**Kick-off memo: table tennis ball launcher for solo practice**

Our customer, a sports-goods importer, wants a tabletop table tennis ball launcher under its own label, for people who practise alone at home or in a club. It sells through retail chains that reopen the price every year and send back whatever jams. This is a cheap product, and cost counts in every choice. Volume is 20,000 a year.

What it must do:

- Take balls of 40.0 to 40.6 mm and 2.7 g, at least 80, poured in loose. The level must show from the side.
- Fire one ball at a time, at an adjustable rate up to at least 60 a minute.
- Stand at the end of a 2,740 x 1,525 mm table and land balls in the far half, over the 152.5 mm net. Exit speed is adjustable up to at least 12 m/s.
- Give no spin, topspin, backspin, sidespin and the directions between, in steps of 15 degrees or finer.
- Hold any chosen elevation from 10 degrees down to 25 degrees up, set by hand in steps.
- Sweep sideways by itself over at least 1.2 m of the far end line.
- Survive a hand that pushes the muzzle sideways with 10 N at any moment.
- Let the user set speed, rate and sweep from outside the line of fire.
- Come apart for storage without tools.

Limits:

- Launcher within 520 mm long, 280 mm wide and 370 mm high, however it is aimed.
- At most 2.5 kg with its controls, without balls and power supply.
- Power from the importer's plug-in supply: 12 V, 36 W, plug 5.5 x 2.1 mm.
- The importer's table bracket screws to the underside with three M4 screws, evenly spaced on a 120 mm circle, one of them toward the muzzle.
- Dry indoor use.

Processes and suppliers are open.

**Design reasoning**

**1. What the shot demands**

The barrel lies 227 mm above the table. With the machine's rear at the table's end, the net is 0.92 m ahead of the muzzle and the far end 2.29 m.

- A level ball without spin clears the net if it falls less than 54 mm on the way: 0.92 m in 0.105 s, or 8.7 m/s.
- It still lands on the table up to 2.29 m in 0.205 s, or 11.1 m/s.

Air drag, left out here, raises these speeds to about 9 and 12 m/s (drag coefficient 0.45). So 12 m/s covers flat shots, and elevation and spin cover the rest.

**2. Store the balls low and push them up**

A bowl above the barrel would feed by gravity. But bowl and feeder need 223 mm from track floor to rim. With the floor at the barrel's underside, 205 mm up, the rim would stand at 428 mm, over the 370 mm limit.

The bowl therefore sits on the base with its rim at 264 mm, and a feeder pushes a full queue of balls up a column. The lift costs little: four balls weigh 0.11 N. The bowl holds about 5.2 litres. At 60% packing and 33.5 cm³ a ball, that is 93 balls. It is smoked polycarbonate, so the level shows, and it lifts off.

**3. Two wheels on a barrel that rolls**

One wheel against a fixed pad always spins the ball. Three wheels could aim the spin without rolling, but three motors at 1.1 A take 3.3 A from a 3 A supply. Two wheels set speed and spin by their speeds, and rolling the head 90 degrees each way turns topspin into sidespin.

**4. A feeder that doesn't wedge**

- The rotor has three pockets, 43 mm wide. At 23 rpm about 70 pockets a minute pass the exit. A worm gear motor of 30 rpm and 0.5 N m drives it. The need is estimated at 0.2 N m, still to be tested.
- An acetal fin under the fingers turns each ball out of the track. The track stays open above it, since a cover would pinch balls that ride on the rotor.
- A soft tension spring across the track wipes off a riding ball and gives way to one that drops late.
- Seven 40 mm balls form a ring of 46 mm radius, 66 mm to its outside, which is just the neck's inside radius 127 mm up. One upright spring, 42 mm from the axis and with its tip 168 mm up, sweeps through that ring and past the bowl's shoulder, which ends 164 mm up. With its tip at 126 mm it would stop 38 mm short of that. Three would carry the balls round.

**5. The column is the duct**

The duct is about 42 mm clear, with bends of 77 and 42 mm radius. Two ABS frames, front and back, form its curved walls, and two covers close the sides. Every curve then lies along the mould's pull; a one-piece bent tube would need a core that can't come out. A wall on the left cover keeps the leads away from the balls.

**6. Sweep by crank**

A reversing motor would need end switches. A crank turns 20 mm behind the pan axis. Its pin, 5.5 mm off centre, runs in a slot in the yoke and swings it asin(5.5/20) = 16 degrees each way from a motor that turns one way.

- Available: 0.06 N m / 5.5 mm x 14.5 mm = 0.16 N m at the weakest point.
- Needed: about 0.01 N m of bearing friction for a 0.4 kg head, plus the drag of the leads, which has to be measured against the 0.15 N m left.
- A hand on the muzzle slips a clutch in the crank at an estimated 0.12 N m, which is 3 to 5 N at the muzzle in mid-sweep.
- At the sweep's ends the push runs through the crank's axis and the clutch can't slip. Then 10 N x 114.5 mm / 19.2 mm puts 60 N on the crank pin. The yoke's 5 mm upper pin sees about 15 MPa, which polycarbonate bears: doubled at the pin's sharp root it makes 30 MPa, against a yield of about 60. A ring on the pan plate backs up the crank, but stands 0.2 mm clear of it, so the motor's shaft and bearing may take the load first. Their limit has to be worked out before release, or the ring made closer.

**7. Tilt locks in teeth, roll clicks**

The head needs 0.4 kg x 9.81 x 57 mm = 0.22 N m to stay up. A plain friction clamp of the same size gives about 0.2 N m at 100 N (100 N x 7.2 mm x 0.3), which leaves nothing for a knock. A clear lock plate with 72 face teeth holds about 1 N m at 100 N of clamping (100 N x 7.2 mm x 1.4 for the flank). A brass thumbscrew clamps it. Loosened by a turn and a quarter, it lets the tube slide 0.7 mm out of the teeth. The locked settings run from 11 degrees down to 29 up, in steps of 5.

The head is balanced about the barrel, so a spring plunger in 36 notches holds the roll. A pin stops it at 90 degrees each way, before the leads pull tight.

**8. Wheels directly on their motors**

The tyres are 48 mm across on centres 85 mm apart, so they squeeze a 40 mm ball by 3 mm over about 23 mm of travel. A ball at 12 m/s carries 0.19 J, which takes 8.5 N of mean push from both tyres. With an estimated peak pinch of 12 N and a mean of 8 N a tyre, a friction coefficient of 0.53 is enough. Sponge polyurethane should give that.

At 16,000 rpm the tyre runs at 40 m/s, so the ball slips and leaves slower. The foam reaches round the hub's T-shaped rim, so as not to depend on glue. Whether it holds at that speed, and how far it grows toward the case 1.5 mm away, must be calculated and then proved in a spin test. Vanes on the hub draw air through the motor. A leaf spring in the tube holds back the next ball.

**9. Power, leads and controls**

- Four knobs and a main switch sit in a box on a cable, out of the line of fire. Comparators and four MOSFETs do the work without a program.
- Each wheel is limited to 1.1 A. With the feeder at its 0.45 A limit and the pan motor at 0.2 A, because a hand holds the head, that makes 2 x 1.1 + 0.45 + 0.2 = 2.85 A. At 1.25 A a wheel it would be 3.15 A, over the supply's 3 A.
- A six-core cable enters the base at the rear. One latched plug links base and column.
- Each wheel lead runs outside with slack and is laid sideways into a notch. A crimped ring behind the notch takes a pull.

**10. Making it, at 20,000 a year**

- Injection moulded ABS: base, bottom cover, deck, rotor, column frames and covers, head shells, pod caps, control case. One head shell serves both sides.
- Injection moulded PC: bowl, yoke, tilt tube, lock plate.
- Injection moulded acetal: deflector, pan plate, crank. PA6: pan hub, wheel hubs.
- Foamed in a mould round the hub: tyres.
- Turned brass: thumbscrew, wheel bushes. Cold-headed steel: tilt pivot.
- Stamped strip: ball spring. Coiled stainless wire: stirring and wiper springs.
- Die-cut film: label, spin ring. FR4: three boards.
- Bought: motors, plunger, stop pin, screws, inserts, plugs, potentiometers, knobs, switch, feet.

In the plug's notch the base mould's halves shut on each other along the pull, so its faces lean 3 degrees.

**11. Assembly and service**

1. Screw feed motor and junction board to the base; add deflector and rotor.
2. Hook the wiper spring into the deck. Four long screws from below then hold bottom cover, base and deck together.
3. Fit each head shell with its motor, wheel and cap, then close both round the tilt tube.
4. Build motor, crank and yoke on the pan plate.
5. Screw both frames to the right cover, slide in the pan drive, pivot the head, lay the leads, close the left cover.
6. Hook the column into the base, turn in two thumbscrews, plug in its lead, set in the bowl.
7. Close the control box and fire a full load.

A worn wheel comes off after peeling off the spin ring and opening the head: two holes in its hub let a driver reach the motor's screws.

**12. Check against the brief**

| Target | Verdict |
|---|---|
| Balls up to 40.6 mm | Duct about 42 mm clear; to be tested at the ends of tilt |
| 80 balls, level visible | Met: about 93 |
| One at a time, 60 a minute | 70 pockets a minute; filling and double shots to be tested |
| Far half, 12 m/s | To be tested: rests on the tyre's friction |
| Spin steps of 15 degrees | Met: 10 |
| Elevation 10 down to 25 up | Met: 11 down to 29 up |
| 1.2 m sweep | Met by geometry: 2 x 2.40 m x tan 16° = 1.37 m; drag of the leads to be measured |
| 10 N push | The yoke's pin holds by calculation, the pan motor's shaft and bearing aren't shown to; all to be tested at the sweep's ends; missed without the table bracket, see below |
| Settings out of the line of fire | Met: separate box |
| Apart without tools | Met: two thumbscrews, one plug |
| 520 x 280 x 370 mm | Met: about 461 x 250 x 329 at the worst aim |
| 2.5 kg | Estimated 2.1 kg, to be weighed |
| 12 V, 36 W | Not shown yet: about 1.2 A in normal running, but 2.85 of 3 A with the wheels and the feeder at their limits and the head held. The limits' tolerance must be worked out to fit the rest, and the total measured |
| Bracket | Met: three M4 inserts on a 120 mm circle |
| Low cost | Not costed, which must be done before release; 22 moulds are the main outlay |

Weak spots, of which I accept only the last:

- Balls can bridge at the bowl's shoulder and then need a nudge by hand. The stirring spring reaches 4 mm past the shoulder, but it stands 96 mm out of the rotor and bends over five times as easily as one of 54 mm. Whether it breaks every bridge, its stiffness and the feeder's extra load need a test with a full bowl.
- At a limit of 1.1 A the wheels may regain speed a little later than at 1.25 A. That and the total of 2.85 A are to be measured.
- Standing free, the launcher tips over at a side push of about 5 N (20 N x 60 mm / 227 mm). The table bracket has to hold it, so every launcher must be sold with one and used on it; its hold at 10 N is still to be tested. The importer has yet to agree to pack one with each launcher, and the model doesn't have it.
- There are no sensors, so the machine runs on when it is empty.

design.py (build123d, millimetres) builds the pieces and their assembly, and ends with product, the parts list, where each made piece names the folder of its shop programs. Its other words: bodies: what moves as one, the first standing still; joins: how the copies of a body hold; joints: a tree, each at 0 in the pose drawn; after: joints that move first; holds_by: the pair that keeps a setting, or hand, or load; loose: taken away before the rest moves; stops: copies that meet at the end of a range; loops: pins that close a linkage; followers: pushed along until they touch; springs: their two ends; cables: drawn only; order: each copy with the way it comes from, and how far; show: about six seconds of the product at work; comes_out: pulls right out; along: threaded on before the wire is fixed; beside: lies by the product; tube: a soft hose that may be pinched shut; bends: pressed aside as the other moves; yearly: how many are made in a year; spec: the ratings, loads, sizes and flows of such a product; turn: leaves its place by turning; aside: pushed off its place meanwhile; drives: what moves each axis; tools: tool points with their payload. Part 1 of 3:

FILE: design.py
"""Table tennis ball launcher: bowl, feeder, column, and a two-wheel head that pans, tilts and rolls.

The feed rotor's axis is z and the muzzle points to -y. Left and right are those of a player who faces the muzzle.
"""

import functools
import math

from build123d import *


BALL_D, BALL_WALL = 40, 0.5
DRAFT, SHUT_OFF = 0.6, 3  # degrees: on all walls along a mould's pull, and in notches where its halves shut on each other
WALL = 3  # base, deck and bowl
THIN = 2  # covers, head shells and control case
PLAY = 0.15  # a side, between mouldings that locate each other
COVE, THIN_COVE, RIB_COVE = WALL / 2, THIN / 2, 0.8  # inside corners: between walls, between thin walls, and at the roots of ribs and bosses

# Screws and their bosses
TAP_D, TAP_PILOT, TAP_CLEAR, TAP_WELL = 2.9, 2.3, 3.3, 6.2  # tapping screw: thread, pilot, clearance, room for the head
BOSS_D = 6.6
INSERT_D = 5  # heat-set M4 insert
GATE_SINK = 0.7  # where a gate lies on a face that seats or runs, so that its stub stands clear

# Bowl: the corners of its outside as radius, height, rounding
NECK_R, NECK_Z, RIM_EDGE = 64.6, 90, 0.7
BOWL = [(NECK_R, NECK_Z, 0), (72.5, 150, 10), (104.5, 164, 30), (118.5, 193, 20), (122.5, 257, 12), (125, 264, 0)]

# Balls: how many lie in the bowl, which are white, and how low one can lie at each radius, on the rotor's top, the wiper spring or the bowl's wall
BALLS, WHITE = 96, (1, 2, 4, 5, 6, 7, 9, 10, 17, 25, 52, 53, 54, 63, 76, 79, 82, 85, 90)
ORANGE = [k for k in range(BALLS) if k not in WHITE]
BALL_FLOOR = [*[(r, 92) for r in range(30, 0, -4)], (41, 105), (44, 110), (46.2, 127), (49, 148), (52, 158), (56, 164), (60, 169), (65, 172), (70, 175), (75, 177), (80, 179),
              (85, 181), (90, 187), (93, 193), (95.5, 198), (96.5, 211), (97.5, 227), (98.5, 243), (99.5, 258)]

# Base
FOOT_D, FOOT_H = 12, 1.5
BASE_R, BASE_CORNER, FRONT_Y = 86, 20, -101
SEAM_Z, LIP_H = 49, 2
TRACK_Z, TRACK_R, TRACK_TOP = 41, 69, 82.2  # floor, radius and rim of the ball track
UNDER_Z = TRACK_Z - WALL
EXIT_HALF = 21.5  # half the width of the way out
TURN_AT, TURN_R, TURN = (-25.7, -69), 47, (0, 60)  # the deflector's curve, which leads a ball out of the track and past the exit's corner
DECK_SCREWS = [(-72, -59), (72, -59), (-55, 55), (55, 55)]
DEFLECTOR_SCREWS = [(24.1, -51), (11.8, -31.5)]
BRACKET_R, BRACKET_H, STIFFENER = 60, 8, 1.8  # three M4 threads for the table bracket, and the ribs that carry them
FLOOR_RIBS = (-45, -22, 22)  # under the floor and on the bottom cover
FEET, COLUMN_FOOT = [(-62, -82), (62, -82), (-32, 64), (32, 64)], (0, -178)
GUARD_Z, GUARD_HOLE, GUARD_GROOVE, CORD_D = 31, 9, 3.5, 5  # the control cable and its entry
PLUG_X, PLUG_Z, PLUG_W, PLUG_H, PLUG_L = -48, 41.5, 12.6, 13.4, 22
LATCH_W, LATCH_OUT = 3.6, 9.8  # the plug's thumb latch lies underneath

# Deck
DECK_Z, DECK_EDGE = 60, 5
COLLAR_R, COLLAR_TOP_R, COLLAR_Z, COLLAR_EDGE = 78.5, 74.3, 100, 6.5
NOSE_HALF, NOSE_Z, NOSE_ROOT, NOSE_SWEEP = 28.5, 90, (57, -49), 110
THUMBSCREWS = [(-21, -89), (21, -89)]
LEDGE_LAND, LEDGE_GROOVE = 0.8, 0.8  # the bowl stands on the ledge's inner land, and its gate's stub lies in the groove outside it
# A soft spring is stretched over the track ahead of the way out. It wipes off a ball that rides on the deflector, and gives way to one that drops late into a pocket
WIPER_BEARING, WIPER_OFF, WIPER_HALF, WIPER_Z = 250, 53, 45, 85  # its middle, seen from the rotor's axis; half the span of its pegs
WIPER_D, WIPER_WIRE, WIPER_PEG, WIPER_WEB = 5, 0.6, 3.7, 13  # peg and web are measured along the spring
WIPER_L = 2 * WIPER_HALF - WIPER_PEG

# Feeder
ROTOR_R, ROTOR_Z, ROTOR_TOP, ROTOR_WALL, POCKETS = 66, 60.5, 72, 2.4, 3
POCKET_R, POCKET_LEAN, POCKET_ARCS = 42.5, 18, [(24, 72), (72, 70)]  # a ball's way out: steep along the track's wall and swept at the exit, so that it wedges at neither
ROTOR_POSE = 170  # its set screw faces the way out, through which a driver reaches it
HUB_D, SET_SCREW_Z, SET_SCREW_LUG = 12.5, 48.3, 11
# One spring stands out on a finger and sweeps through the ring of seven balls that can wedge in the neck, and past the bowl's shoulder; three would carry the balls round with them
STIRRER_AT, STIRRER_D, STIRRER_WIRE, STIRRER_L, STIRRER_SEAT = (42, -60), 8, 1.2, 105, 63
FEED_SHAFT_D, FEED_SHAFT_FLAT, FEED_SHAFT_L = 6, 5.5, 14
FEED_SCREWS = [(x, y) for x in (-8, 25) for y in (-9, 9)]

# Boards
BOARD_T, BOARD_CORNER = 1.6, 2
JUNCTION_AT, JUNCTION_L, JUNCTION_W, JUNCTION_Z = (PLUG_X, -83), 44, 26, 46.5  # it lies over the floor, and its parts hang through a window
JUNCTION_HOLES = [(-18.5, 0), (18.5, 0)]
CONTROL_HEADER, FEED_HEADER, HEADER_H = (10.5, 1), (-10.5, 1), 7  # JST XH
SOCKET_Y, SOCKET_W, SOCKET_H, SOCKET_L = -97, 9.6, 10, 12.8  # Mini-Fit Jr, 2 x 2 poles
SOCKET_PITCH, SOCKET_ROWS, SOCKET_ROW = 4.2, 5.5, SOCKET_Y - JUNCTION_AT[1] + 13.9
COLUMN_BOARD_AT, COLUMN_BOARD_L, COLUMN_BOARD_W = (-5, -167.3, 249), 32, 15  # behind the elbow; the three motors' leads plug into it
COLUMN_BOARD_SCREW, COLUMN_BOARD_PEG, PEG_D = (12, 3.6), (-13, 0), 2.5
LEAD_HEADER, MOTOR_HEADERS = (-7.2, 0), [(1, 2.9), (1, -3.9), (10, -3.9)]  # column lead, upper and lower wheel: JST XH; pan: JST PH

# Column
COLUMN_HALF, CAP_HALF, TOE_HALF = 26.5, 17.5, 16.5
COLUMN_Z0, TOE_Z, CREASE_Z, COLUMN_Z1 = 1.2, 35, 252, 290
FACE_Y, BACK_Y, BROW_Y, CAP_Y = -202, -150, -219, -165
TOE_BEVEL = (10, 22)
CHIN_Z, INSTEP_Z = 185, NOSE_Z + WALL
RIM, FRAME_WALL, FRAME_COVE, FRAME_DRAFT = 1.6, 2.7, 1.3, 1  # rim round the sunk covers; the frames' wall, its inside corners and inside draft
DUCT_Y, DUCT_Z, DUCT_HALF = -177.8, 62, 21.5
ELBOW_R, RAIL_HALF = 42, 12  # upper bend; half the width of the duct's rails
BAND_HALF, BAND_EDGE, BAND_FLOOR, BAND_DEEP, BAND_Y, BAND_HIP, BAND_Z = 18, 0.8, 2.5, 3.2, -104, 12, 201.5  # the V that is sunk into each cover, and its hipped end
ELBOW_SCREW = (-156.5, 193)
BACK_SCREWS = [(-169.5, 282), (-212, 264), ELBOW_SCREW, (-110, 87.3)]
FRONT_SCREWS = [(-211, 191.5), (-194.5, 100), (-110, 29), (-174, 29)]
SCREW_SINK = 3
TONGUE_Y = -81
HOOK_HALF, HOOK_Z, HOOK_T, HOOK_DROP = 12, 16, 3.5, 5  # holds the column's foot to the base
LEAD_D, LEAD_NOTCH = 3, 3.6
LEAD_STOP_D, LEAD_STOP_L, POD_STOP_R = 5.4, 2.5, 11.3  # a ring crimped on each lead beforehand takes a pull behind its notch
LEAD_X = -21.6  # the leads are laid into notches in the left rim, which the cover closes
LEAD_ENTRIES = [(BACK_Y - 1.4, 216), (BACK_Y - 1.4, 232), (-136.5, 107)]  # lower wheel, upper wheel, column lead
# A wall on the left cover parts the leads from the balls. It steps round the elbow's screw, and keeps a tube free for the balls
WIRE_WALL, WIRE_WALL_T, WIRE_WALL_BEND, BALL_ROOM = [(-136.4, 102.9), (-157.3, 102.9), (-157.3, 174), (-166, 188), (-166, 217), (-181, 234.5), (-199, 244.2)], 1.4, 13, 22.8
LABEL_W, LABEL_H, LABEL_CORNER, LABEL_Z, LABEL_T = 46, 58, 2.5, 126, 0.2

# Pan
AXIS_Z, PAN_Y = 227, -212
WINDOW_HALF, WINDOW_Y = 25.6, -201
PIN_D, SILL_Z = 5, 200
CRANK_R, CRANK_OFF, CRANK_PIN, CRANK_D, CRANK_Z = 5.5, 20, 5, 16.6, 252
FORK_HALF, HEEL_HALF, TAB_HALF = 12.5, 4.2, 20
PAN = math.degrees(math.asin(CRANK_R / CRANK_OFF))
PLATE_Z, PLATE_T, PLATE_HALF, PLATE_Y = 256.5, 2.5, 22.5, (-215.9, -178)
PAN_SHAFT_D, PAN_SHAFT_FLAT, PAN_SHAFT_L, PAN_SCREW_X = 3, 2.5, 7, 4.5  # the shaft is ordered cut from 10 to 7
PLATE_SCREW, PLATE_TAB = (-182, 264.3), 2.2  # holds the plate in its grooves
CRANK_T, CLUTCH_D, CLUTCH_NOTCH, CLUTCH_BEAM, CLUTCH_R = 2.8, 6.6, 0.4, 0.9, 7  # the crank slips on its hub at about 0.12 N m
YOKE_HALF, YOKE_HIGH, YOKE_T = 29.2, 24.6, 2.5
CHEEK_IN, CHEEK_T, CHEEK_HIGH, CHEEK_END = 21.2, 1.6, 11, 1  # they turn with the yoke and steer a ball into its hole
YOKE_BACK = 13  # from the pan axis; the gap lets the yoke swing past the covers

# Tilt
TILT_Y, TILT, TILT_UP, TILT_DOWN = -236, 4, 30, 15
EAR_R, EAR_IN, EAR_OUT, PIVOT_D = 7, 27, 30.2, 6
TILT_SLIDE = 0.7  # with the thumbscrew loose, the tube slides this far to the left, out of the lock plate's teeth
TUBE_R, TUBE_BORE, TUBE_L, PAD_X = 23.5, 21.2, 29.5, EAR_IN - TILT_SLIDE
LOCK_X, LOCK_R, LOCK_BOSS, LOCK_WING = 24.8, 8.2, 9, 16
TEETH, TOOTH_W, TOOTH_H, TOOTH_FROM = 72, 0.5, 0.35, 6.2
FLANGE_R, FLANGE = 25.7, (12.2, 14.2)
KNOB_D, KNOB_L, STEM_D, STEM_L = 10, 11, 9, 4  # brass thumbscrew
THUMB_PLAY, RELIEF_D, RELIEF_L = 0.7, 3, 1.1  # its shoulder's gap; the relief behind an M4 thread
PIVOT_HEAD_D, PIVOT_HEAD_H, PIVOT_THREAD, PIVOT_SLOT = 9, 2.4, 5, 1.2
PIVOT_SHOULDER = EAR_OUT - PAD_X + 0.3
LEAF_T, LEAF_W, LEAF_AT, LEAF_ROOT, LEAF_L, LEAF_ANGLE = 0.15, 5, 22, 5, 16, 18  # ball spring
LEAF_TAB, LEAF_BEND, LEAF_CORNER = 1.5, 0.8, 0.3  # the tab ends inside the tube's wall, under the face on which the head rolls

# Head: lengths run forward from the tilt axis
ROLL = 90
SLEEVE_R, SLEEVE = 28.5, (10, 24)
BARREL_R, BORE_R = 24.5, 22
MUZZLE_R, MUZZLE = 26.5, (86, 90.5)
BLOCK, BLOCK_HIGH = (79, 89.5), 31
CASE_R, CASE_HIGH, CASE_HALF, CASE_EDGE = 27.5, 71.5, 15, 4
LUG_FROM, LUG_HIGH, LUG_HALF, LUG_CORNER = 8, 43, 5, 12
RIBS, RIB_T, RIB_OUT, RIB_HIGH = (31, 38, 70, 77), 2, 28.8, 34
HEAD_SCREWS, HEAD_SEAT = [(16.5, 34.5), (84, 26.5)], 2.5
RING_D, RING_BORE, RING_T = 52.5, 44.5, 0.5
SHOT_AT, NEXT_AT = 80, 30  # the ball in the muzzle, and the one that waits at the ball spring
NOTCHES, NOTCH_ROOT, NOTCH_CREST, NOTCH_L = 36, 22.8, 24, 5.5  # V notches with no lands between them
DETENT_AT, DETENT_D, PLUNGER_D, PLUNGER_L, PLUNGER_Z = 26.5, 5, 6, 7, 24.3
STOP_AT, STOP_D, STOP_L = 20, 3, 8

# Wheels and their motors
WHEEL_AT, WHEEL_OFF = 57, 42.5
TYRE_R, RIM_R, WHEEL_W = 24, 16, 10  # the sponge takes most of the 3 mm by which the wheels pinch a ball
RIM_T, RIM_W, HOOK_R, WEB_T, HUB_BOSS, HUB_L = 1.5, 4, 11.5, 1.5, 10, 8  # the tyre reaches round the rim and in to HOOK_R
BUSH_D, BUSH_L, BUSH_BORE, BUSH_GRIP, BUSH_RELIEF, COLLAR_D, COLLAR_L = 6, 7.5, 2.28, 5, 2.4, 8, 2
MOTOR_D, MOTOR_L, MOTOR_X, MOTOR_BOSS, MOTOR_SCREW = 27.7, 37.8, 8.5, 10, 8  # size 380
VENT_AT, VENT_D = 9.5, 4.5  # the wheel draws air in at the cap, through the motor and out at the muzzle
MOTOR_SHAFT, MOTOR_SHAFT_L, MOTOR_THREAD, MOTOR_SEAT = 2.3, 12, 3, 2.5
POD_R, POD_SEAM, POD_END, POD_WALL = 16, 38, 56.2, 1.5
POD_LUG_OFF, POD_LUG_D, POD_LUG_END, POD_LUG_BLEND, POD_LEAD_X = 18.6, 7.4, 46, 6, 51.7
CAP_VENTS, CAP_VENT_W, CAP_VENT_L = (-8, -4.6, 4.6, 8), 1.8, 7  # they face the barrel

# Control box and supply
BOX_AT = (105, 160)
BOX_L, BOX_W, BOX_WAIST, BOX_SEAM, BOX_H = 130, 56, 44, 22, 31
BOX_HOLE_Z, JACK_HOLE = 10, 8.2
BOX_SCREWS = [(x, y) for x in (-56, 56) for y in (-18, 18)]
POTS, POT_H, POT_TURN, SWITCH_X = (-29, -6, 17, 40), 10, 300, -49.5
POT_PINS, POT_LUGS = [(x, -7.5) for x in (-2.5, 0, 2.5)], [(-4.8, 0), (4.8, 0)]
CONTROL_X, CONTROL_L, CONTROL_W = 5.5, 90, 36
SUPPLY_HEADER, SWITCH_HEADER, CABLE_HEADER = (28.5, 12), (38.5, 12), (-35, 12)  # JST XH of 2, 3 and 6 poles; the board's parts face down, its potentiometers up
ADAPTER_AT, ADAPTER_L, ADAPTER_W, ADAPTER_H, DC_PLUG_L = (130, 225), 88, 50, 33, 28

LOW, HIGH = (Align.CENTER, Align.CENTER, Align.MIN), (Align.CENTER, Align.CENTER, Align.MAX)
SLOPE = math.tan(math.radians(DRAFT))
ALONG_Y = Plane((0, 0, 0), x_dir=(1, 0, 0), z_dir=(0, -1, 0))  # x across, y up, z forward


# ---------------------------------------------------------------- Shared shapes


def prism(outline, start, end, plane=Plane.XY, draft=DRAFT):
    """The outline, true to size at start, drawn along the plane's normal to end; it narrows by the draft."""
    solid = Solid.extrude_taper(outline.face(), (0, 0, abs(end - start)), draft) if draft else Solid.extrude(outline.face(), (0, 0, abs(end - start)))
    return (solid.mirror(Plane.XY) if end < start else solid).transform_shape(plane.offset(start).reverse_transform)


def post(d, start, end, plane=Plane.XY, draft=DRAFT):
    """A round boss or hole, d across at start; it narrows toward end by the draft."""
    foot = Plane(plane.offset(start).origin, plane.x_dir, plane.z_dir * math.copysign(1, end - start))
    length = abs(end - start)
    return Solid.make_cone(d / 2, d / 2 - length * math.tan(math.radians(draft)), length, foot) if draft else Solid.make_cylinder(d / 2, length, foot)


def edges_at(shape, level, plane=Plane.XY):
    """The edges that lie in the plane at this level."""
    return shape.edges().filter_by(lambda edge: all(abs(plane.to_local_coords(edge @ t).Z - level) < 1e-4 for t in (0, 0.4, 1)))


def pocket(outline, start, end, cove, plane=Plane.XY, draft=DRAFT):
    """A prism with a rounded end, which leaves a cove round the floor that it cuts."""
    solid = prism(outline, start, end, plane, draft)
    return solid.fillet(cove, edges_at(solid, end, plane))


def rooted(solid, level, cove, plane=Plane.XY):
    """A wall, rib or boss that stands on the plane at this level, with a cove round its root."""
    up = math.copysign(1, plane.to_local_coords(solid.center()).Z - level)
    floor = prism(oblong(-500, 500, -500, 500), level, level - up * WALL, plane, 0)
    both = solid.fuse(floor)
    return both.fillet(cove, edges_at(both, level, plane).filter_by(lambda edge: edge.length < 1000)).cut(floor)


def oblong(x0, x1, y0, y1, corner=0):
    with BuildSketch() as outline:
        with Locations(((x0 + x1) / 2, (y0 + y1) / 2)):
            Rectangle(abs(x1 - x0), abs(y1 - y0))
        if corner:
            fillet(outline.vertices(), corner)
    return outline.sketch


def disc(d):
    with BuildSketch() as outline:
        Circle(d / 2)
    return outline.sketch


def inset(outline, amount):
    with BuildSketch() as smaller:
        add(outline)
        offset(amount=-amount, kind=Kind.INTERSECTION)
    return smaller.sketch


def d_section(d, over_flat):
    """A shaft or bore with a flat toward +y."""
    with BuildSketch() as section:
        Circle(d / 2)
        with Locations((0, over_flat)):
            Rectangle(d, d, mode=Mode.SUBTRACT)
    return section.sketch


def u_slot(d, length, flare=0):
    """A slot that is round at the origin and opens toward +y."""
    mouth = d / 2 + length * math.tan(math.radians(flare))
    with BuildSketch() as slot:
        Circle(d / 2)
        Polygon((-d / 2, 0), (d / 2, 0), (mouth, length), (-mouth, length), align=None)
    return slot.sketch


def guard_tongue(length, flare):
    """What closes the slot behind a cord guard."""
    with BuildSketch() as tongue:
        add(u_slot(GUARD_HOLE - 2 * PLAY, length, flare))
        add(oblong(-GUARD_HOLE, GUARD_HOLE, -GUARD_HOLE, GUARD_HOLE / 3), mode=Mode.SUBTRACT)
        Circle(GUARD_HOLE / 2, mode=Mode.SUBTRACT)
    return tongue.sketch


def polar(radius, angle):
    return radius * math.cos(math.radians(angle)), radius * math.sin(math.radians(angle))


# ---------------------------------------------------------------- Bowl, base and feeder


def bowl_section(less=0, over=0):
    """Half the bowl's filled section, less a wall, running over at both ends."""
    corners = [(r - less * math.hypot(b[0] - a[0], b[1] - a[1]) / (b[1] - a[1]), z) for (r, z, _), a, b in zip(BOWL, BOWL[:1] + BOWL, BOWL[1:] + BOWL[-1:])]
    corners[1], corners[2] = (BOWL[1][0] - less * 0.88, BOWL[1][1] + less * 0.72), (BOWL[2][0] - less * 0.74, BOWL[2][1] + less * 0.8)
    ends = [(corners[-1][0], BOWL[-1][1] + over), (0, BOWL[-1][1] + over), (0, NECK_Z - over), (corners[0][0], NECK_Z - over)]
    with BuildSketch() as section:
        Polygon(*corners, *(ends if over else ends[1:3]), align=None)
        for corner, (_, _, rounding), hollow in zip(corners[1:-1], BOWL[1:-1], (1, -1, -1, 1)):
            fillet(section.vertices().sort_by_distance(corner)[0], rounding + hollow * less)
    return section.sketch


def make_bowl():
    with BuildPart() as bowl:
        with BuildSketch(Plane.XZ) as wall:
            add(bowl_section())
            add(bowl_section(WALL, 1), mode=Mode.SUBTRACT)
            fillet(wall.vertices().group_by(Axis.Y)[-1], RIM_EDGE)
        revolve(axis=Axis.Z)
    return bowl.part


def base_plan(less=0):
    with BuildSketch() as plan:
        Circle(BASE_R - less)
        Rectangle(2 * (BASE_R - less), -FRONT_Y - less, align=(Align.CENTER, Align.MAX))
        fillet(plan.vertices().group_by(Axis.Y)[0], BASE_CORNER - less)
    return plan.sketch


def track_plan(more, end_y, corners):
    """The ball track with its way out, whose left and right corners are rounded."""
    with BuildSketch() as plan:
        Circle(TRACK_R + more)
        Rectangle(2 * (EXIT_HALF + more), -end_y, align=(Align.CENTER, Align.MAX))
        for side, radius in zip((-1, 1), corners):
            fillet(plan.vertices().sort_by_distance((side * EXIT_HALF, -TRACK_R))[0], radius)
    return plan.sketch


def turn_plan(inner, outer, start, end):
    """A sector about the turn that leads a ball out."""
    with BuildSketch() as plan:
        with Locations(TURN_AT):
            Circle(outer)
            Circle(inner, mode=Mode.SUBTRACT)
            Polygon((0, 0), polar(2 * outer, start), polar(2 * outer, end), align=None, mode=Mode.INTERSECT)
    return plan.sketch


def track_hollow():
    """The deflector runs into the exit's right corner, where the floor's cove is left out for its toe."""
    plan = track_plan(0.45, FRONT_Y - 5, (3, 0.6))
    with BuildPart() as hollow:
        add(prism(plan, TRACK_TOP, TRACK_Z))
        add(prism(turn_plan(TURN_R - 0.3, TURN_R + WALL + 0.3, *TURN), TRACK_Z + 2 * COVE, TRACK_Z, draft=SHUT_OFF), mode=Mode.INTERSECT)
        add(pocket(plan, TRACK_TOP, TRACK_Z, COVE))
    return hollow.part


def plug_notch():
    """Room for the plug and, under it, for its latch."""
    return [prism(oblong(PLUG_X - half, PLUG_X + half, FRONT_Y - 2, FRONT_Y + 5.8), SEAM_Z + LIP_H, PLUG_Z - out, draft=SHUT_OFF)
            for half, out in ((PLUG_W / 2 + 1.1, PLUG_H / 2 + 0.3), (LATCH_W / 2 + 2, LATCH_OUT + 0.7))]


def track_mouth():
    return prism(oblong(-EXIT_HALF - 0.6, EXIT_HALF + 0.6, FRONT_Y - 5.5, FRONT_Y + WALL + 1), SEAM_Z + LIP_H, TRACK_Z, draft=SHUT_OFF)


BASE_ENTRY = Plane((0, 0, GUARD_Z), x_dir=(1, 0, 0), z_dir=(0, 1, 0))  # y down, z to the rear


def hook_window(reach):
    outline = oblong(-HOOK_HALF - 0.3, HOOK_HALF + 0.3, HOOK_Z - 0.3, HOOK_Z + HOOK_T + HOOK_DROP + 1, 0.5)
    return prism(outline, -FRONT_Y - WALL - 1, reach, ALONG_Y, 0)


def cross_ribs(reach, start, end):
    halves = [math.sqrt(reach ** 2 - max(y, 0) ** 2) for y in FLOOR_RIBS]
    return [prism(oblong(-half, half, y - STIFFENER / 2, y + STIFFENER / 2), start, end) for y, half in zip(FLOOR_RIBS, halves)]


def make_base():
    board_bosses = [(JUNCTION_AT[0] + x, JUNCTION_AT[1] + y) for x, y in JUNCTION_HOLES]
    with BuildPart() as base:
        add(prism(base_plan(), SEAM_Z, FOOT_H))
        add(prism(base_plan(WALL / 2 + PLAY), SEAM_Z, SEAM_Z + LIP_H - 0.2))  # lip that locates the deck
        add(pocket(base_plan(WALL), SEAM_Z + LIP_H, TRACK_Z, COVE), mode=Mode.SUBTRACT)
        add(pocket(base_plan(WALL), FOOT_H, UNDER_Z, COVE), mode=Mode.SUBTRACT)
        # Ball track
        add(rooted(prism(track_plan(WALL + 0.2, FRONT_Y + 5, (2, 2)), TRACK_Z, TRACK_TOP), TRACK_Z, COVE))
        add([track_hollow(), track_mouth()], mode=Mode.SUBTRACT)
        # Holes for the feed motor, the deck and the deflector
        add(post(11, UNDER_Z, TRACK_Z, draft=0), mode=Mode.SUBTRACT)
        with Locations(*FEED_SCREWS, *DECK_SCREWS, *DEFLECTOR_SCREWS):
            add(post(3.4, UNDER_Z, TRACK_Z, draft=0), mode=Mode.SUBTRACT)
        # Junction board: its bosses, a window for its socket and headers, and a notch for the plug
        with Locations(*board_bosses):
            add(rooted(post(BOSS_D, TRACK_Z, JUNCTION_Z), TRACK_Z, RIB_COVE))
            add(post(TAP_PILOT, UNDER_Z, JUNCTION_Z, draft=0), mode=Mode.SUBTRACT)
        add(prism(oblong(PLUG_X - 14.5, PLUG_X + 14.5, FRONT_Y + 3.8, FRONT_Y + 29, 1), UNDER_Z - COVE, TRACK_Z + COVE, draft=0), mode=Mode.SUBTRACT)
        add(plug_notch(), mode=Mode.SUBTRACT)
        add(prism(u_slot(GUARD_HOLE, GUARD_Z, DRAFT), BASE_R - 5, BASE_R + 1, BASE_ENTRY, 0), mode=Mode.SUBTRACT)  # the cord guard slides in from below
        add(hook_window(-FRONT_Y + 1), mode=Mode.SUBTRACT)
        add([rooted(rib, UNDER_Z, RIB_COVE) for rib in cross_ribs(BASE_R - 2, UNDER_Z, UNDER_Z - 10)])
    return base.part


def make_bottom_cover():
    top = FOOT_H + WALL
    with BuildPart() as tongue:
        add(prism(guard_tongue(GUARD_Z - FOOT_H, DRAFT), BASE_R - WALL - 1, BASE_R, BASE_ENTRY, 0))
        add(post(2 * BASE_R - 1.1, FOOT_H, GUARD_Z), mode=Mode.INTERSECT)
        add(post(2 * (BASE_R - WALL) + 0.4, GUARD_Z, FOOT_H + BRACKET_H), mode=Mode.SUBTRACT)
    with BuildPart() as cover:
        add(prism(base_plan(WALL + 0.4), FOOT_H, top))
        add(prism(base_plan(WALL + 0.5), top, FOOT_H + BRACKET_H))  # rim
        add(prism(base_plan(WALL + 0.4 + STIFFENER), FOOT_H + BRACKET_H, top), mode=Mode.SUBTRACT)
        add(post(2 * BRACKET_R + STIFFENER, top, FOOT_H + BRACKET_H - 0.5))
        add(post(2 * BRACKET_R - STIFFENER, FOOT_H + BRACKET_H, top), mode=Mode.SUBTRACT)
        add(cross_ribs(BASE_R - WALL - 1.4, top, FOOT_H + BRACKET_H - 1))
        add(tongue.part)
        with Locations(*DECK_SCREWS):  # towers: one screw in each holds cover, base and deck together
            add(pocket(disc(TAP_WELL + 3.9), top, UNDER_Z, COVE))  # its top clears the cove under the base's floor
            add(post(TAP_WELL + 0.7, FOOT_H, UNDER_Z - THIN), mode=Mode.SUBTRACT)
            add(post(TAP_CLEAR, UNDER_Z - THIN, UNDER_Z, draft=0), mode=Mode.SUBTRACT)
        with PolarLocations(BRACKET_R, 3, -90):
            add(post(2 * INSERT_D, top, FOOT_H + BRACKET_H))
            add(post(INSERT_D, FOOT_H, FOOT_H + BRACKET_H, draft=0), mode=Mode.SUBTRACT)
        with BuildSketch(Plane.XY.offset(FOOT_H)):  # vents under the feed motor
            with Locations((32, 0)):
                with GridLocations(7, 0, 6, 1):
                    SlotOverall(30, 3, rotation=90)
        extrude(amount=WALL, mode=Mode.SUBTRACT)
    return cover.part


def nose_plan(less):
    with BuildSketch() as plan:
        with BuildLine():
            Polyline(NOSE_ROOT, (0, 0), (0, FRONT_Y), (NOSE_HALF, FRONT_Y))
            RadiusArc((NOSE_HALF, FRONT_Y), NOSE_ROOT, NOSE_SWEEP)
        make_face()
        mirror(about=Plane.YZ)
    return inset(plan.sketch, less) if less else plan.sketch


@functools.cache
def deck_body(less=0):
    """The deck, its collar and its nose as one solid, less a wall."""
    with BuildPart() as nose:
        add(prism(nose_plan(less), SEAM_Z, NOSE_Z - less))
        fillet(edges_at(nose.part, NOSE_Z - less).filter_by(lambda edge: edge.center().Y < NOSE_ROOT[1]), COVE)
    with BuildPart() as body:
        add(prism(base_plan(less), SEAM_Z, DECK_Z - less))
        fillet(body.faces().sort_by(Axis.Z)[-1].edges(), DECK_EDGE - less)
        with BuildSketch(Plane.XZ) as collar:
            Polygon((0, DECK_Z - 4), (COLLAR_R - less, DECK_Z - 4), (COLLAR_TOP_R - less, COLLAR_Z - less), (0, COLLAR_Z - less), align=None)
            fillet(collar.vertices().group_by(Axis.Y)[-1].sort_by(Axis.X)[-1], COLLAR_EDGE - less)
        revolve(axis=Axis.Z)
        fillet(edges_at(body.part, DECK_Z - less).sort_by(SortBy.LENGTH)[-1], COVE)
        add(nose.part)
    return body.part


def exit_notch():
    return prism(oblong(-EXIT_HALF - 1, EXIT_HALF + 1, FRONT_Y - 3, FRONT_Y + 6.5), SEAM_Z, DUCT_Z + DUCT_HALF, draft=SHUT_OFF)


def make_deck():
    land, seat = NECK_R - WALL + LEDGE_LAND, NECK_R + 0.2
    mouth = seat + (BOWL[1][0] - NECK_R) * (COLLAR_Z - NECK_Z) / (BOWL[1][1] - NECK_Z)
    with BuildPart() as bosses:
        with Locations(*DECK_SCREWS):
            add(post(BOSS_D + 0.5, NOSE_Z - 5, SEAM_Z))
        add(deck_body(THIN), mode=Mode.INTERSECT)
    with BuildPart() as pegs:  # each hangs from a web in the collar and ends over the track's rim, which keeps the wiper spring's hook on it
        with Locations(*[Rot(0, 0, WIPER_BEARING) * Pos(WIPER_OFF, side * WIPER_HALF) for side in (-1, 1)]):
            add(prism(oblong(-THIN / 2, THIN / 2, -WIPER_WEB / 2, WIPER_WEB / 2), COLLAR_Z - THIN, NECK_Z - THIN))
            add(prism(oblong(-THIN / 2, THIN / 2, -WIPER_PEG / 2, WIPER_PEG / 2, RIB_COVE), COLLAR_Z - THIN, TRACK_TOP + 0.3))
        add(deck_body(THIN), mode=Mode.INTERSECT)
    with BuildPart() as deck:
        add(deck_body())
        add(deck_body(WALL), mode=Mode.SUBTRACT)
        add(prism(base_plan(WALL / 2), SEAM_Z, SEAM_Z + LIP_H), mode=Mode.SUBTRACT)
        # Socket and ledge for the bowl's neck
        add(rooted(post(2 * (mouth + 1.7), COLLAR_Z - WALL, NECK_Z - THIN, draft=5), COLLAR_Z - WALL, THIN_COVE))
        add(pegs.part)
        with BuildSketch(Plane.XY.offset(NECK_Z - THIN)):
            Circle(NECK_R - WALL)
        extrude(amount=THIN, mode=Mode.SUBTRACT)
        with BuildSketch(Plane.XZ) as socket:
            Polygon((0, NECK_Z), (land, NECK_Z), (land + 0.1, NECK_Z - LEDGE_GROOVE), (seat - 0.1, NECK_Z - LEDGE_GROOVE), (mouth, COLLAR_Z), (0, COLLAR_Z), align=None)
            fillet(socket.vertices().group_by(Axis.Y)[0], RIB_COVE)
        revolve(axis=Axis.Z, mode=Mode.SUBTRACT)
        add(exit_notch(), mode=Mode.SUBTRACT)
        add(bosses.part)
        fillet(edges_at(deck.part, DECK_Z - WALL).filter_by(lambda edge: edge.is_closed), RIB_COVE)
        with Locations(*DECK_SCREWS):
            add(post(BOSS_D - 0.25, SEAM_Z, TRACK_Z))
            add(post(TAP_PILOT, TRACK_Z, DECK_Z - WALL), mode=Mode.SUBTRACT)
        with Locations(*THUMBSCREWS):
            add(rooted(post(2 * INSERT_D, NOSE_Z - WALL, NOSE_Z - 6.8), NOSE_Z - WALL, RIB_COVE))
            add(post(INSERT_D, NOSE_Z, NOSE_Z - 7, draft=0), mode=Mode.SUBTRACT)
    return deck.part


def set_screw_pilot(reach):
    return Pos(0, 0, SET_SCREW_Z) * post(TAP_PILOT, -1, -reach, ALONG_Y, 0)


def rotor_plan(less=0):
    with BuildLine() as path:
        arc = JernArc((POCKET_R, 0), polar(1, -POCKET_LEAN), POCKET_ARCS[0][0], -POCKET_ARCS[0][1])
        JernArc(arc @ 1, arc % 1, POCKET_ARCS[1][0], -POCKET_ARCS[1][1])
    with BuildSketch() as fingers:
        Circle(ROTOR_R - less)
        with PolarLocations(0, POCKETS):
            SlotArc(path.wire(), BALL_D + 3 + 2 * less, mode=Mode.SUBTRACT)
        fillet(fingers.vertices().filter_by(lambda v: math.hypot(v.X, v.Y) > ROTOR_R - less - 0.01 and v.Y ** 2 > 1e-6), ROTOR_WALL + 1 - less * 0.8)
    return fingers.sketch


def hub_plan(less=0):
    """The rotor's hub, with the lug for its set screw."""
    with BuildSketch() as plan:
        Circle(HUB_D / 2 - less)
        Rectangle(BOSS_D + 1.4 - 2 * less, SET_SCREW_LUG - less, align=(Align.CENTER, Align.MIN))
        fillet(plan.vertices().filter_by(lambda v: v.Y > 1), ROTOR_WALL / 2)
    return plan.sketch


def make_feed_rotor():
    """It turns anticlockwise. A finger's flank cams a ball out, and its rim then holds the queue in the duct."""
    roof, tip = ROTOR_TOP - ROTOR_WALL, UNDER_Z + FEED_SHAFT_L
    with BuildPart() as rotor:
        add(prism(rotor_plan(), ROTOR_Z, ROTOR_TOP))
        add(pocket(rotor_plan(ROTOR_WALL), ROTOR_Z, roof, ROTOR_WALL / 2), mode=Mode.SUBTRACT)
        with Locations(polar(*STIRRER_AT)):  # socket for the stirring spring
            add(rooted(post(STIRRER_D + 4, roof, STIRRER_SEAT - THIN), roof, ROTOR_WALL / 2))
            add(post(STIRRER_D + 0.35, ROTOR_TOP, STIRRER_SEAT), mode=Mode.SUBTRACT)
        add([rooted(prism(hub_plan(), roof, SET_SCREW_Z - BOSS_D / 2), roof, ROTOR_WALL / 2), post(HUB_D - 0.8, SET_SCREW_Z, TRACK_Z + 1, draft=2)])
        add(pocket(hub_plan(THIN + 0.2), ROTOR_TOP, tip + 1.5, RIB_COVE), mode=Mode.SUBTRACT)
        add(prism(d_section(FEED_SHAFT_D - 0.06, FEED_SHAFT_FLAT - 0.06), TRACK_Z, tip, draft=0), mode=Mode.SUBTRACT)
        add(prism(d_section(FEED_SHAFT_D + 0.6, FEED_SHAFT_FLAT + 0.6), TRACK_Z + 1, TRACK_Z + 1.6, draft=30), mode=Mode.SUBTRACT)  # lead-in
        add(set_screw_pilot(SET_SCREW_LUG + 1), mode=Mode.SUBTRACT)
    return rotor.part


def make_deflector():
    """A fin under the fingers. The track is open above it, since a cover would pinch the balls that ride on the rotor."""
    with BuildPart() as deflector:
        add(prism(turn_plan(TURN_R, TURN_R + WALL, *TURN), TRACK_Z, ROTOR_Z - 1))
        add(post(2 * (TRACK_R - PLAY), TRACK_Z, ROTOR_Z), mode=Mode.INTERSECT)
        with Locations(*DEFLECTOR_SCREWS):
            add(post(BOSS_D + 0.6, TRACK_Z, TRACK_Z + 8))
            add(post(TAP_PILOT, TRACK_Z, TRACK_Z + 8, draft=0), mode=Mode.SUBTRACT)
    return deflector.part


def ring(bore, d, high):
    with BuildPart() as tube:
        Cylinder(d / 2, high, align=LOW)
        Cylinder(bore / 2, high, align=LOW, mode=Mode.SUBTRACT)
    return tube.part


def make_stirring_spring():
    return ring(STIRRER_D - 2 * STIRRER_WIRE, STIRRER_D, STIRRER_L)


def make_wiper_spring():
    return ring(WIPER_D - 2 * WIPER_WIRE, WIPER_D, WIPER_L)


def make_junction_board():
    with BuildPart() as board:
        with BuildSketch():
            RectangleRounded(JUNCTION_L, JUNCTION_W, BOARD_CORNER)
            with Locations(*JUNCTION_HOLES):
                Circle(1.6, mode=Mode.SUBTRACT)
            with Locations((0, SOCKET_ROW - 7.3)):  # the socket's peg and pins
                Circle(1.5, mode=Mode.SUBTRACT)
            with Locations((0, SOCKET_ROW + SOCKET_ROWS / 2)):
                with GridLocations(SOCKET_PITCH, SOCKET_ROWS, 2, 2):
                    Circle(0.9, mode=Mode.SUBTRACT)
        extrude(amount=BOARD_T)
    return board.part


# ---------------------------------------------------------------- Column: sketches lie in y and z


@functools.cache
def column_side(less=0):
    chin, instep = FACE_Y - BROW_Y, FRONT_Y - BACK_Y
    with BuildSketch() as side:
        with BuildLine():
            Polyline((FACE_Y, CHIN_Z - chin), (FACE_Y, TOE_BEVEL[1]), (FACE_Y + TOE_BEVEL[0], COLUMN_Z0), (FRONT_Y, COLUMN_Z0), (FRONT_Y, INSTEP_Z))
            RadiusArc((FRONT_Y, INSTEP_Z), (BACK_Y, INSTEP_Z + instep), instep)
            Polyline((BACK_Y, INSTEP_Z + instep), (BACK_Y, CREASE_Z), (CAP_Y, COLUMN_Z1), (BROW_Y, COLUMN_Z1), (BROW_Y, CHIN_Z))
            RadiusArc((BROW_Y, CHIN_Z), (FACE_Y, CHIN_Z - chin), chin)
        make_face()
    return inset(side.sketch, less) if less else side.sketch


def half_width(z):
    if z > CREASE_Z:
        return COLUMN_HALF - (COLUMN_HALF - CAP_HALF) * (z - CREASE_Z) / (COLUMN_Z1 - CREASE_Z)
    return COLUMN_HALF - (COLUMN_HALF - TOE_HALF) * max(TOE_Z - z, 0) / (TOE_Z - COLUMN_Z0)


def column_width(less=0):
    """All that lies between the column's two sides, less a wall."""
    right = [(half_width(z) - less, z) for z in (COLUMN_Z0 - 20, TOE_Z, CREASE_Z, COLUMN_Z1 + 20)]
    with BuildPart() as width:
        with BuildSketch(ALONG_Y.offset(50)):
            Polygon(*right, *[(-x, z) for x, z in reversed(right)], align=None)
        extrude(amount=200)
    return width.part


def duct_side(half, start_y=FRONT_Y + 8, end_z=None):
    """A band along the duct: in at the foot, up the column and, without end_z, out through the window."""
    bend = FRONT_Y - DUCT_Y
    with BuildSketch() as band:
        with Locations((FRONT_Y, DUCT_Z + bend)):
            Circle(bend + half)
            Circle(bend - half, mode=Mode.SUBTRACT)
        add(oblong(min(start_y, FRONT_Y), BROW_Y, 0, DUCT_Z + bend), mode=Mode.INTERSECT)
        add(oblong(DUCT_Y - half, DUCT_Y + half, DUCT_Z + bend, end_z or AXIS_Z - ELBOW_R))
        if not end_z:
            add(oblong(FRONT_Y, start_y, DUCT_Z - half, DUCT_Z + half))
            add(elbow_side(half))
    return band.sketch


def elbow_side(half):
    with BuildSketch() as elbow:
        with Locations((DUCT_Y - ELBOW_R, AXIS_Z - ELBOW_R)):
            Circle(ELBOW_R + half)
            Circle(ELBOW_R - half, mode=Mode.SUBTRACT)
            Rectangle(2 * ELBOW_R, 2 * ELBOW_R, align=Align.MIN, mode=Mode.INTERSECT)
    return elbow.sketch


def both_sides(*solids):
    return [*solids, *[solid.mirror(Plane.YZ) for solid in solids]]


def screw_seat(z):
    return half_width(z) - SCREW_SINK


def sideways(y, z):
    return Plane((0, y, z), x_dir=(0, 1, 0), z_dir=(1, 0, 0))


def boss_side(y, z):
    """A screw's boss; one that stands near the outer wall runs into it."""
    apart, wall, _ = column_side().wire().distance_to_with_closest_points((y, z))
    with BuildSketch() as boss:
        if apart < BOSS_D + 0.7:
            SlotCenterPoint((wall + Vector(y, z)) / 2, (y, z), BOSS_D)
        else:
            with Locations((y, z)):
                Circle(BOSS_D / 2)
    return boss.sketch


def frame_core():
    """What the frames' core takes on the left. It leans by the shut-off within the outer wall, and so parts that wall's two ends on a slant."""
    return prism(column_side(RIM / 2), -COLUMN_HALF, 0, Plane.YZ, SHUT_OFF)


def duct_cuts():
    """The duct and the window for the yoke: drafted from the right all the way, and from the left as far as the core reaches."""
    window = oblong(BROW_Y - 9, WINDOW_Y, AXIS_Z - WINDOW_HALF, AXIS_Z + WINDOW_HALF)
    return [cut for outline in (duct_side(DUCT_HALF), window)
            for cut in (prism(outline, COLUMN_HALF, -COLUMN_HALF, Plane.YZ), prism(outline, -COLUMN_HALF, 0, Plane.YZ) & frame_core())]


def elbow_gap(end_y, draft=DRAFT):
    """The room for the ball between the elbow screw's two bosses, which stand in the duct's corners."""
    y, z = ELBOW_SCREW
    return prism(oblong(-RAIL_HALF, RAIL_HALF, z - 4.5, z + 4.5), BOSS_D - y, -end_y, ALONG_Y, draft)

@functools.cache
def column_frames():
    """The front and the back frame, which the duct parts from each other."""
    screws, web = BACK_SCREWS + FRONT_SCREWS, FRAME_WALL / 2
    rail, bosses = prism(duct_side(DUCT_HALF + 1.8), 0, RAIL_HALF, Plane.YZ), [prism(boss_side(y, z), 0, screw_seat(z) - 1.8, Plane.YZ) for y, z in screws]
    with BuildSketch() as inside:
        add(column_side(FRAME_WALL))
        fillet(inside.vertices().filter_by(lambda v: not INSTEP_Z < v.Y < CHIN_Z), FRAME_COVE + 0.5)
    with BuildSketch() as opening:  # round the pan drive
        add(oblong(BROW_Y, PLATE_Y[1], AXIS_Z, PLATE_Z + PLATE_T + 2))
        add(oblong(PAN_Y + 6, PLATE_Y[1], AXIS_Z, COLUMN_Z1 - FRAME_WALL, 7))
    with BuildPart() as ribs:  # the right half of the web, the duct's rails and the bosses
        add(prism(column_side(RIM), 0, web + 2 * FRAME_COVE, Plane.YZ, 0))
        add(pocket(inside.sketch, COLUMN_HALF, web, FRAME_COVE, Plane.YZ, FRAME_DRAFT), mode=Mode.SUBTRACT)
        add(rooted(rail, web, FRAME_COVE, Plane.YZ))
        add([rooted(boss, web, RIB_COVE, Plane.YZ) for boss in bosses])
        add(prism(opening.sketch, 0, COLUMN_HALF, Plane.YZ, 0), mode=Mode.SUBTRACT)
        add([rail, *bosses])
        add(prism(column_side(RIM), 0, COLUMN_HALF, Plane.YZ, 0), mode=Mode.INTERSECT)
    with BuildPart() as corners:
        add(both_sides(prism(boss_side(*ELBOW_SCREW), 0, screw_seat(ELBOW_SCREW[1]) - 1.8, Plane.YZ)))
        add(elbow_gap(BACK_Y + 1), mode=Mode.SUBTRACT)
    with BuildPart() as frames:
        add(prism(column_side(), -COLUMN_HALF, COLUMN_HALF, Plane.YZ))
        add(column_width(), mode=Mode.INTERSECT)
        add(both_sides(prism(inside.sketch, COLUMN_HALF, 0, Plane.YZ, FRAME_DRAFT)), mode=Mode.SUBTRACT)
        add(both_sides(ribs.part))
        for cut in duct_cuts():
            add(cut - corners.part, mode=Mode.SUBTRACT)
        add(cover_room(), mode=Mode.SUBTRACT)
        add(both_sides(*[post(TAP_WELL + 2.7, half_width(z) + 1.5, screw_seat(z) - 1.8, sideways(y, z), 1) for y, z in screws]), mode=Mode.SUBTRACT)
        add(both_sides(*[post(TAP_PILOT, screw_seat(z) - 1.8, RAIL_HALF + 1.2 if (y, z) == ELBOW_SCREW else web, sideways(y, z)) for y, z in screws]), mode=Mode.SUBTRACT)
    return frames.solids().sort_by(Axis.Z)


def cover_room():
    with BuildPart() as room:
        add(prism(column_side(RIM), -COLUMN_HALF - 1, COLUMN_HALF + 1, Plane.YZ, 0))
        add(column_width(THIN), mode=Mode.SUBTRACT)
    return room.part


def hook_side():
    behind = FRONT_Y + WALL + 0.2
    with BuildSketch() as hook:
        add([oblong(FRONT_Y - 1.5, behind + HOOK_T, HOOK_Z, HOOK_Z + HOOK_T), oblong(behind, behind + HOOK_T, HOOK_Z - HOOK_DROP, HOOK_Z + HOOK_T)])
        chamfer(hook.vertices().group_by(Axis.Y)[0].sort_by(Axis.X)[0], 1)
    return hook.sketch


def yoke_slot():
    """The yoke's lower bearing. Its pin comes in from the left, and a blade on that cover follows it."""
    return Pos(0, PAN_Y) * Rot(0, 0, 90) * prism(u_slot(PIN_D + 0.2, 8, DRAFT), SILL_Z - 4.5, SILL_Z, draft=0)


def make_column_front():
    with BuildPart() as front:
        add(column_frames()[0])
        add(prism(hook_side(), -HOOK_HALF, HOOK_HALF, Plane.YZ))
        fillet([front.edges().sort_by_distance((0, FRONT_Y, z))[0] for z in (HOOK_Z, HOOK_Z + HOOK_T)], THIN_COVE)
        # Sill on which the yoke's collar turns
        add(both_sides(prism(oblong(BROW_Y + 2, PAN_Y + 4.5, SILL_Z - 6.3, SILL_Z + 0.5), 0, 6, Plane.YZ)))
        add(both_sides(prism(oblong(PAN_Y - 4.2, PAN_Y + 4.2, SILL_Z, SILL_Z + 3), 0, COLUMN_HALF, Plane.YZ, -DRAFT)), mode=Mode.SUBTRACT)
        add(yoke_slot(), mode=Mode.SUBTRACT)
    return front.part


def lead_notches():
    half = LEAD_NOTCH / 2 + 0.3
    return [prism(oblong(y - reach, y + reach, z - half, z + half), -COLUMN_HALF - 0.5, LEAD_X + LEAD_NOTCH / 2, Plane.YZ, SHUT_OFF)
            for (y, z), reach in zip(LEAD_ENTRIES, (3, 3, 5.5))]


COLUMN_BOARD = Plane(COLUMN_BOARD_AT, x_dir=(0, 0, 1), z_dir=(-1, 0, 0))


def make_column_back():
    low, high = PLATE_Z, PLATE_Z + PLATE_T
    screw, peg = (COLUMN_BOARD.shift_origin(COLUMN_BOARD.from_local_coords(at)) for at in (COLUMN_BOARD_SCREW, COLUMN_BOARD_PEG))
    with BuildSketch() as plate_boss:
        SlotCenterPoint((PLATE_SCREW[0] + 1.2, PLATE_SCREW[1]), PLATE_SCREW, BOSS_D)
    with BuildPart() as back:
        add(column_frames()[1])
        # Grooves and screw boss for the pan plate
        add(both_sides(prism(oblong(BROW_Y + 2, PAN_Y, high, high + 2.2), 0, RAIL_HALF, Plane.YZ)))
        add(both_sides(prism(oblong(PLATE_Y[1] - 3, PLATE_Y[1] + 2.2, low - 2.2, high + 2.2), 0, RAIL_HALF, Plane.YZ)))
        add(both_sides(prism(oblong(PLATE_Y[0] - 0.25, PLATE_Y[1] + 0.25, low - 0.15, high + 0.25), RAIL_HALF + 1, 0, Plane.YZ)), mode=Mode.SUBTRACT)
        add(prism(plate_boss.sketch, 0, -RAIL_HALF, Plane.YZ))
        add(post(TAP_PILOT, -RAIL_HALF, -THIN, sideways(*PLATE_SCREW)), mode=Mode.SUBTRACT)
        # Boss and peg for the column board
        add([*[rooted(post(d, COLUMN_BOARD_AT[0], 0, at), COLUMN_BOARD_AT[0] + FRAME_WALL / 2, RIB_COVE, at) for d, at in ((BOSS_D + 0.2, screw), (PEG_D + 1.6, peg))],
             post(PEG_D - 0.2, 0, BOARD_T + 1, peg, 3)])
        add([post(TAP_PILOT + 0.1, end, COLUMN_BOARD_AT[0], screw, 1) for end in (0, 2 * COLUMN_BOARD_AT[0])], mode=Mode.SUBTRACT)
        # Tongue that the thumbscrews clamp on the deck's nose
        add(prism(oblong(-COLUMN_HALF + THIN + 0.3, COLUMN_HALF - THIN - 0.3, FRONT_Y - 2, FRONT_Y + 4), NOSE_Z, INSTEP_Z, draft=0))
        fillet(edges_at(back.part, NOSE_Z).sort_by_distance((0, FRONT_Y, NOSE_Z))[0], FRAME_COVE)
        with BuildSketch(Plane.XY.offset(NOSE_Z)):
            add(oblong(-COLUMN_HALF, COLUMN_HALF, FRONT_Y + 1, TONGUE_Y, 2))
            with Locations(*THUMBSCREWS):
                Circle(2.2, mode=Mode.SUBTRACT)
        extrude(amount=WALL)
        add(lead_notches(), mode=Mode.SUBTRACT)
    return back.part


def make_column_board():
    with BuildPart() as board:
        with BuildSketch():
            RectangleRounded(COLUMN_BOARD_L, COLUMN_BOARD_W, BOARD_CORNER)
            with Locations(COLUMN_BOARD_SCREW):
                Circle(1.6, mode=Mode.SUBTRACT)
            with Locations(COLUMN_BOARD_PEG):
                Circle(PEG_D / 2, mode=Mode.SUBTRACT)
        extrude(amount=BOARD_T)
    return board.part


def band(more=0):
    """The band that is sunk into the right cover; with more, the bulge that it makes inside."""
    with BuildPart() as sunk:
        for deep, half, hip, short in ((0, BAND_HALF, 0, 0), (BAND_EDGE, BAND_HALF - 0.3, 0.3, 0.3), (BAND_DEEP, BAND_FLOOR, BAND_HIP, 2)):
            with BuildSketch(Plane.YZ.offset(COLUMN_HALF - more - deep)):
                add(duct_side(half + more / 2, BAND_Y - hip + more / 2, BAND_Z - short + more / 2))
        loft(ruled=True)
    return sunk.part


def cheek_relief():
    """Where the yoke's cheek swings into the right cover's front edge."""
    inner = COLUMN_HALF - THIN
    with BuildSketch(mode=Mode.PRIVATE) as wedge:
        Polygon((inner - 1, PAN_Y - 6), (inner + 1.2, PAN_Y - 6), (inner - 1, PAN_Y + 3.5), align=None)
    return prism(wedge.sketch, AXIS_Z - CHEEK_HIGH - 1, AXIS_Z + CHEEK_HIGH + 1, draft=0)


@functools.cache
def make_right_cover():
    with BuildPart() as cover:
        add(prism(column_side(RIM + PLAY), 0, COLUMN_HALF + 1, Plane.YZ, 0))
        add(column_width(THIN), mode=Mode.SUBTRACT)
        add(band(THIN))
        with BuildSketch(Plane.YZ.offset(COLUMN_HALF - THIN)):  # rib that guides the ball round the elbow
            add(elbow_side(0.7))
            add(oblong(WINDOW_Y - 2, BACK_Y, BAND_Z - 2, CREASE_Z), mode=Mode.INTERSECT)
        extrude(amount=-BAND_DEEP + 0.2)
        for y, z in BACK_SCREWS + FRONT_SCREWS:
            add(post(TAP_WELL + 2.4, half_width(z) + 1.5, screw_seat(z) - 1.8, sideways(y, z), 1))
        add(column_width(), mode=Mode.INTERSECT)
        add([band(), cheek_relief()], mode=Mode.SUBTRACT)
        for y, z in BACK_SCREWS + FRONT_SCREWS:
            add(post(TAP_WELL, COLUMN_HALF, screw_seat(z), sideways(y, z)), mode=Mode.SUBTRACT)
            add(post(TAP_CLEAR, COLUMN_HALF, 0, sideways(y, z), 0), mode=Mode.SUBTRACT)
    return cover.part


def ball_room():
    """A tube along the duct: its lower bend, its straight and its elbow."""
    bend = FRONT_Y - DUCT_Y
    low, high = DUCT_Z + bend, AXIS_Z - ELBOW_R
    with BuildPart() as room:
        for z, centre in ((low, FRONT_Y), (high, DUCT_Y - ELBOW_R)):
            with BuildSketch(Plane((0, DUCT_Y, z))):
                Circle(BALL_ROOM)
            revolve(axis=Axis((0, centre, z), (1, 0, 0)), revolution_arc=90)
        add(Pos(0, DUCT_Y) * post(2 * BALL_ROOM, low, high, draft=0))
    return room.part


def make_left_cover():
    inner = COLUMN_HALF - THIN
    with BuildSketch() as line:
        with BuildLine():
            FilletPolyline(*WIRE_WALL, radius=WIRE_WALL_BEND)
        trace(line_width=WIRE_WALL_T)
    with BuildPart() as wall:
        add(prism(line.sketch.clean(), -inner, -RAIL_HALF - 0.2, Plane.YZ))
        add([ball_room(), band().mirror(Plane.YZ)], mode=Mode.SUBTRACT)
    with BuildPart() as cover:
        mirror(make_right_cover(), about=Plane.YZ)
        add(wall.part)
        add(prism(oblong(PAN_Y - 2.7, PAN_Y + 2.7, SILL_Z - 3.2, SILL_Z - 0.6), -inner, -PIN_D / 2 - 0.1, Plane.YZ))  # blade that closes the yoke's bearing
    return cover.part


def make_label():
    with BuildPart() as label:
        with BuildSketch():
            RectangleRounded(LABEL_W, LABEL_H, LABEL_CORNER)
        extrude(amount=LABEL_T)
    return label.part


# ---------------------------------------------------------------- Pan: about the pan axis, at the barrel's height


def make_pan_plate():
    """Its boss is the yoke's upper bearing, and its rim takes a knock on the head off the motor's shaft."""
    outline, bottom = oblong(-PLATE_HALF, PLATE_HALF, PLATE_Y[0] - PAN_Y, PLATE_Y[1] - PAN_Y, 2), CRANK_Z - PLATE_Z
    with BuildPart() as plate:
        extrude(outline, PLATE_T)
        with BuildSketch(Plane.XZ):  # lead-in for the grooves
            Polygon((PLATE_HALF - 2, 0), (PLATE_HALF, 0), (PLATE_HALF, 0.8), align=None)
        extrude(amount=2 * PLATE_HALF, both=True, mode=Mode.SUBTRACT)
        # Forked tab for the screw that holds it
        y, z = PLATE_SCREW[0] - PAN_Y, PLATE_SCREW[1] - PLATE_Z
        add(prism(oblong(-RAIL_HALF - PLATE_TAB, -RAIL_HALF, y - 3.9, y + 3.9), PLATE_T, z + 3.5))
        add(prism(u_slot(TAP_CLEAR - 0.2, 4), -PLATE_HALF, 0, sideways(y, z), 0), mode=Mode.SUBTRACT)
        add(prism(oblong(-5, 5, PLATE_Y[0] - PAN_Y, 4.7, 2), 0, bottom - 0.1, draft=0))
        add(post(PIN_D + 0.2, bottom - 0.1, PLATE_T, draft=0), mode=Mode.SUBTRACT)
        with Locations((0, CRANK_OFF)):
            add(post(CRANK_D + 4.2, 0, bottom + 0.3))
            add(post(CRANK_D + 0.45, bottom + 0.3, 0), mode=Mode.SUBTRACT)
        with BuildSketch():
            with Locations((0, CRANK_OFF)):  # the motor's boss and screws
                Circle(2.1)
                with GridLocations(2 * PAN_SCREW_X, 0, 2, 1):
                    Circle(0.95)
        extrude(amount=PLATE_T, mode=Mode.SUBTRACT)
    return plate.part


def clutch_tooth(tight=0):
    """A V of 90 degrees that points at the axis from -y."""
    tip = CLUTCH_D / 2 - CLUTCH_NOTCH - tight
    with BuildSketch() as tooth:
        Polygon((0, -tip), (-1, -tip - 1), (1, -tip - 1), align=None)
    return tooth.sketch


def make_pan_hub():
    with BuildPart() as hub:
        with BuildSketch():
            Circle(CLUTCH_D / 2)
            with PolarLocations(0, 3):
                add(clutch_tooth(), mode=Mode.SUBTRACT)
            add(oblong(-CLUTCH_D, CLUTCH_D, CLUTCH_D / 2 - GATE_SINK, CLUTCH_D), mode=Mode.SUBTRACT)  # flat for the gate
        extrude(amount=CRANK_T)
        Cylinder(2.5, PLATE_Z - CRANK_Z - 0.3, align=LOW)
        add(prism(d_section(PAN_SHAFT_D - 0.06, PAN_SHAFT_FLAT - 0.06), 0, PAN_SHAFT_L, draft=0), mode=Mode.SUBTRACT)
    return hub.part


def make_pan_crank():
    """Two slits free a beam, whose tooth lies in a notch of the hub. A push on the head lifts it out before the motor's gears are hurt."""
    beam = -CLUTCH_D / 2 - 0.25
    with BuildSketch() as slits:
        add([oblong(-CRANK_D, CRANK_D, beam, beam + 0.9), oblong(-CRANK_D, CRANK_D, beam - CLUTCH_BEAM, -CRANK_D)])
        Circle(CLUTCH_R, mode=Mode.INTERSECT)
    with BuildPart() as crank:
        with BuildSketch():
            Circle(CRANK_D / 2)
            add(oblong(CRANK_D / 2 - GATE_SINK, CRANK_D, -CRANK_D, CRANK_D), mode=Mode.SUBTRACT)
            Circle(CLUTCH_D / 2 + 0.05, mode=Mode.SUBTRACT)
            add(slits.sketch, mode=Mode.SUBTRACT)
            add(clutch_tooth(0.04))
        extrude(amount=CRANK_T)
        with Locations((0, CRANK_R)):
            Cylinder(CRANK_PIN / 2, 3, align=HIGH)
        chamfer(crank.faces().sort_by(Axis.Z)[0].edges(), 0.4)
    return crank.part


def tab_plan(tip):
    """One of the yoke's two tabs, from its plate back to the pan axis, where it is twice tip wide."""
    with BuildSketch() as plan:
        Polygon((-TAB_HALF, 1 - YOKE_BACK - YOKE_T), (TAB_HALF, 1 - YOKE_BACK - YOKE_T), (tip, 0), (-tip, 0), align=None)
    return plan.sketch
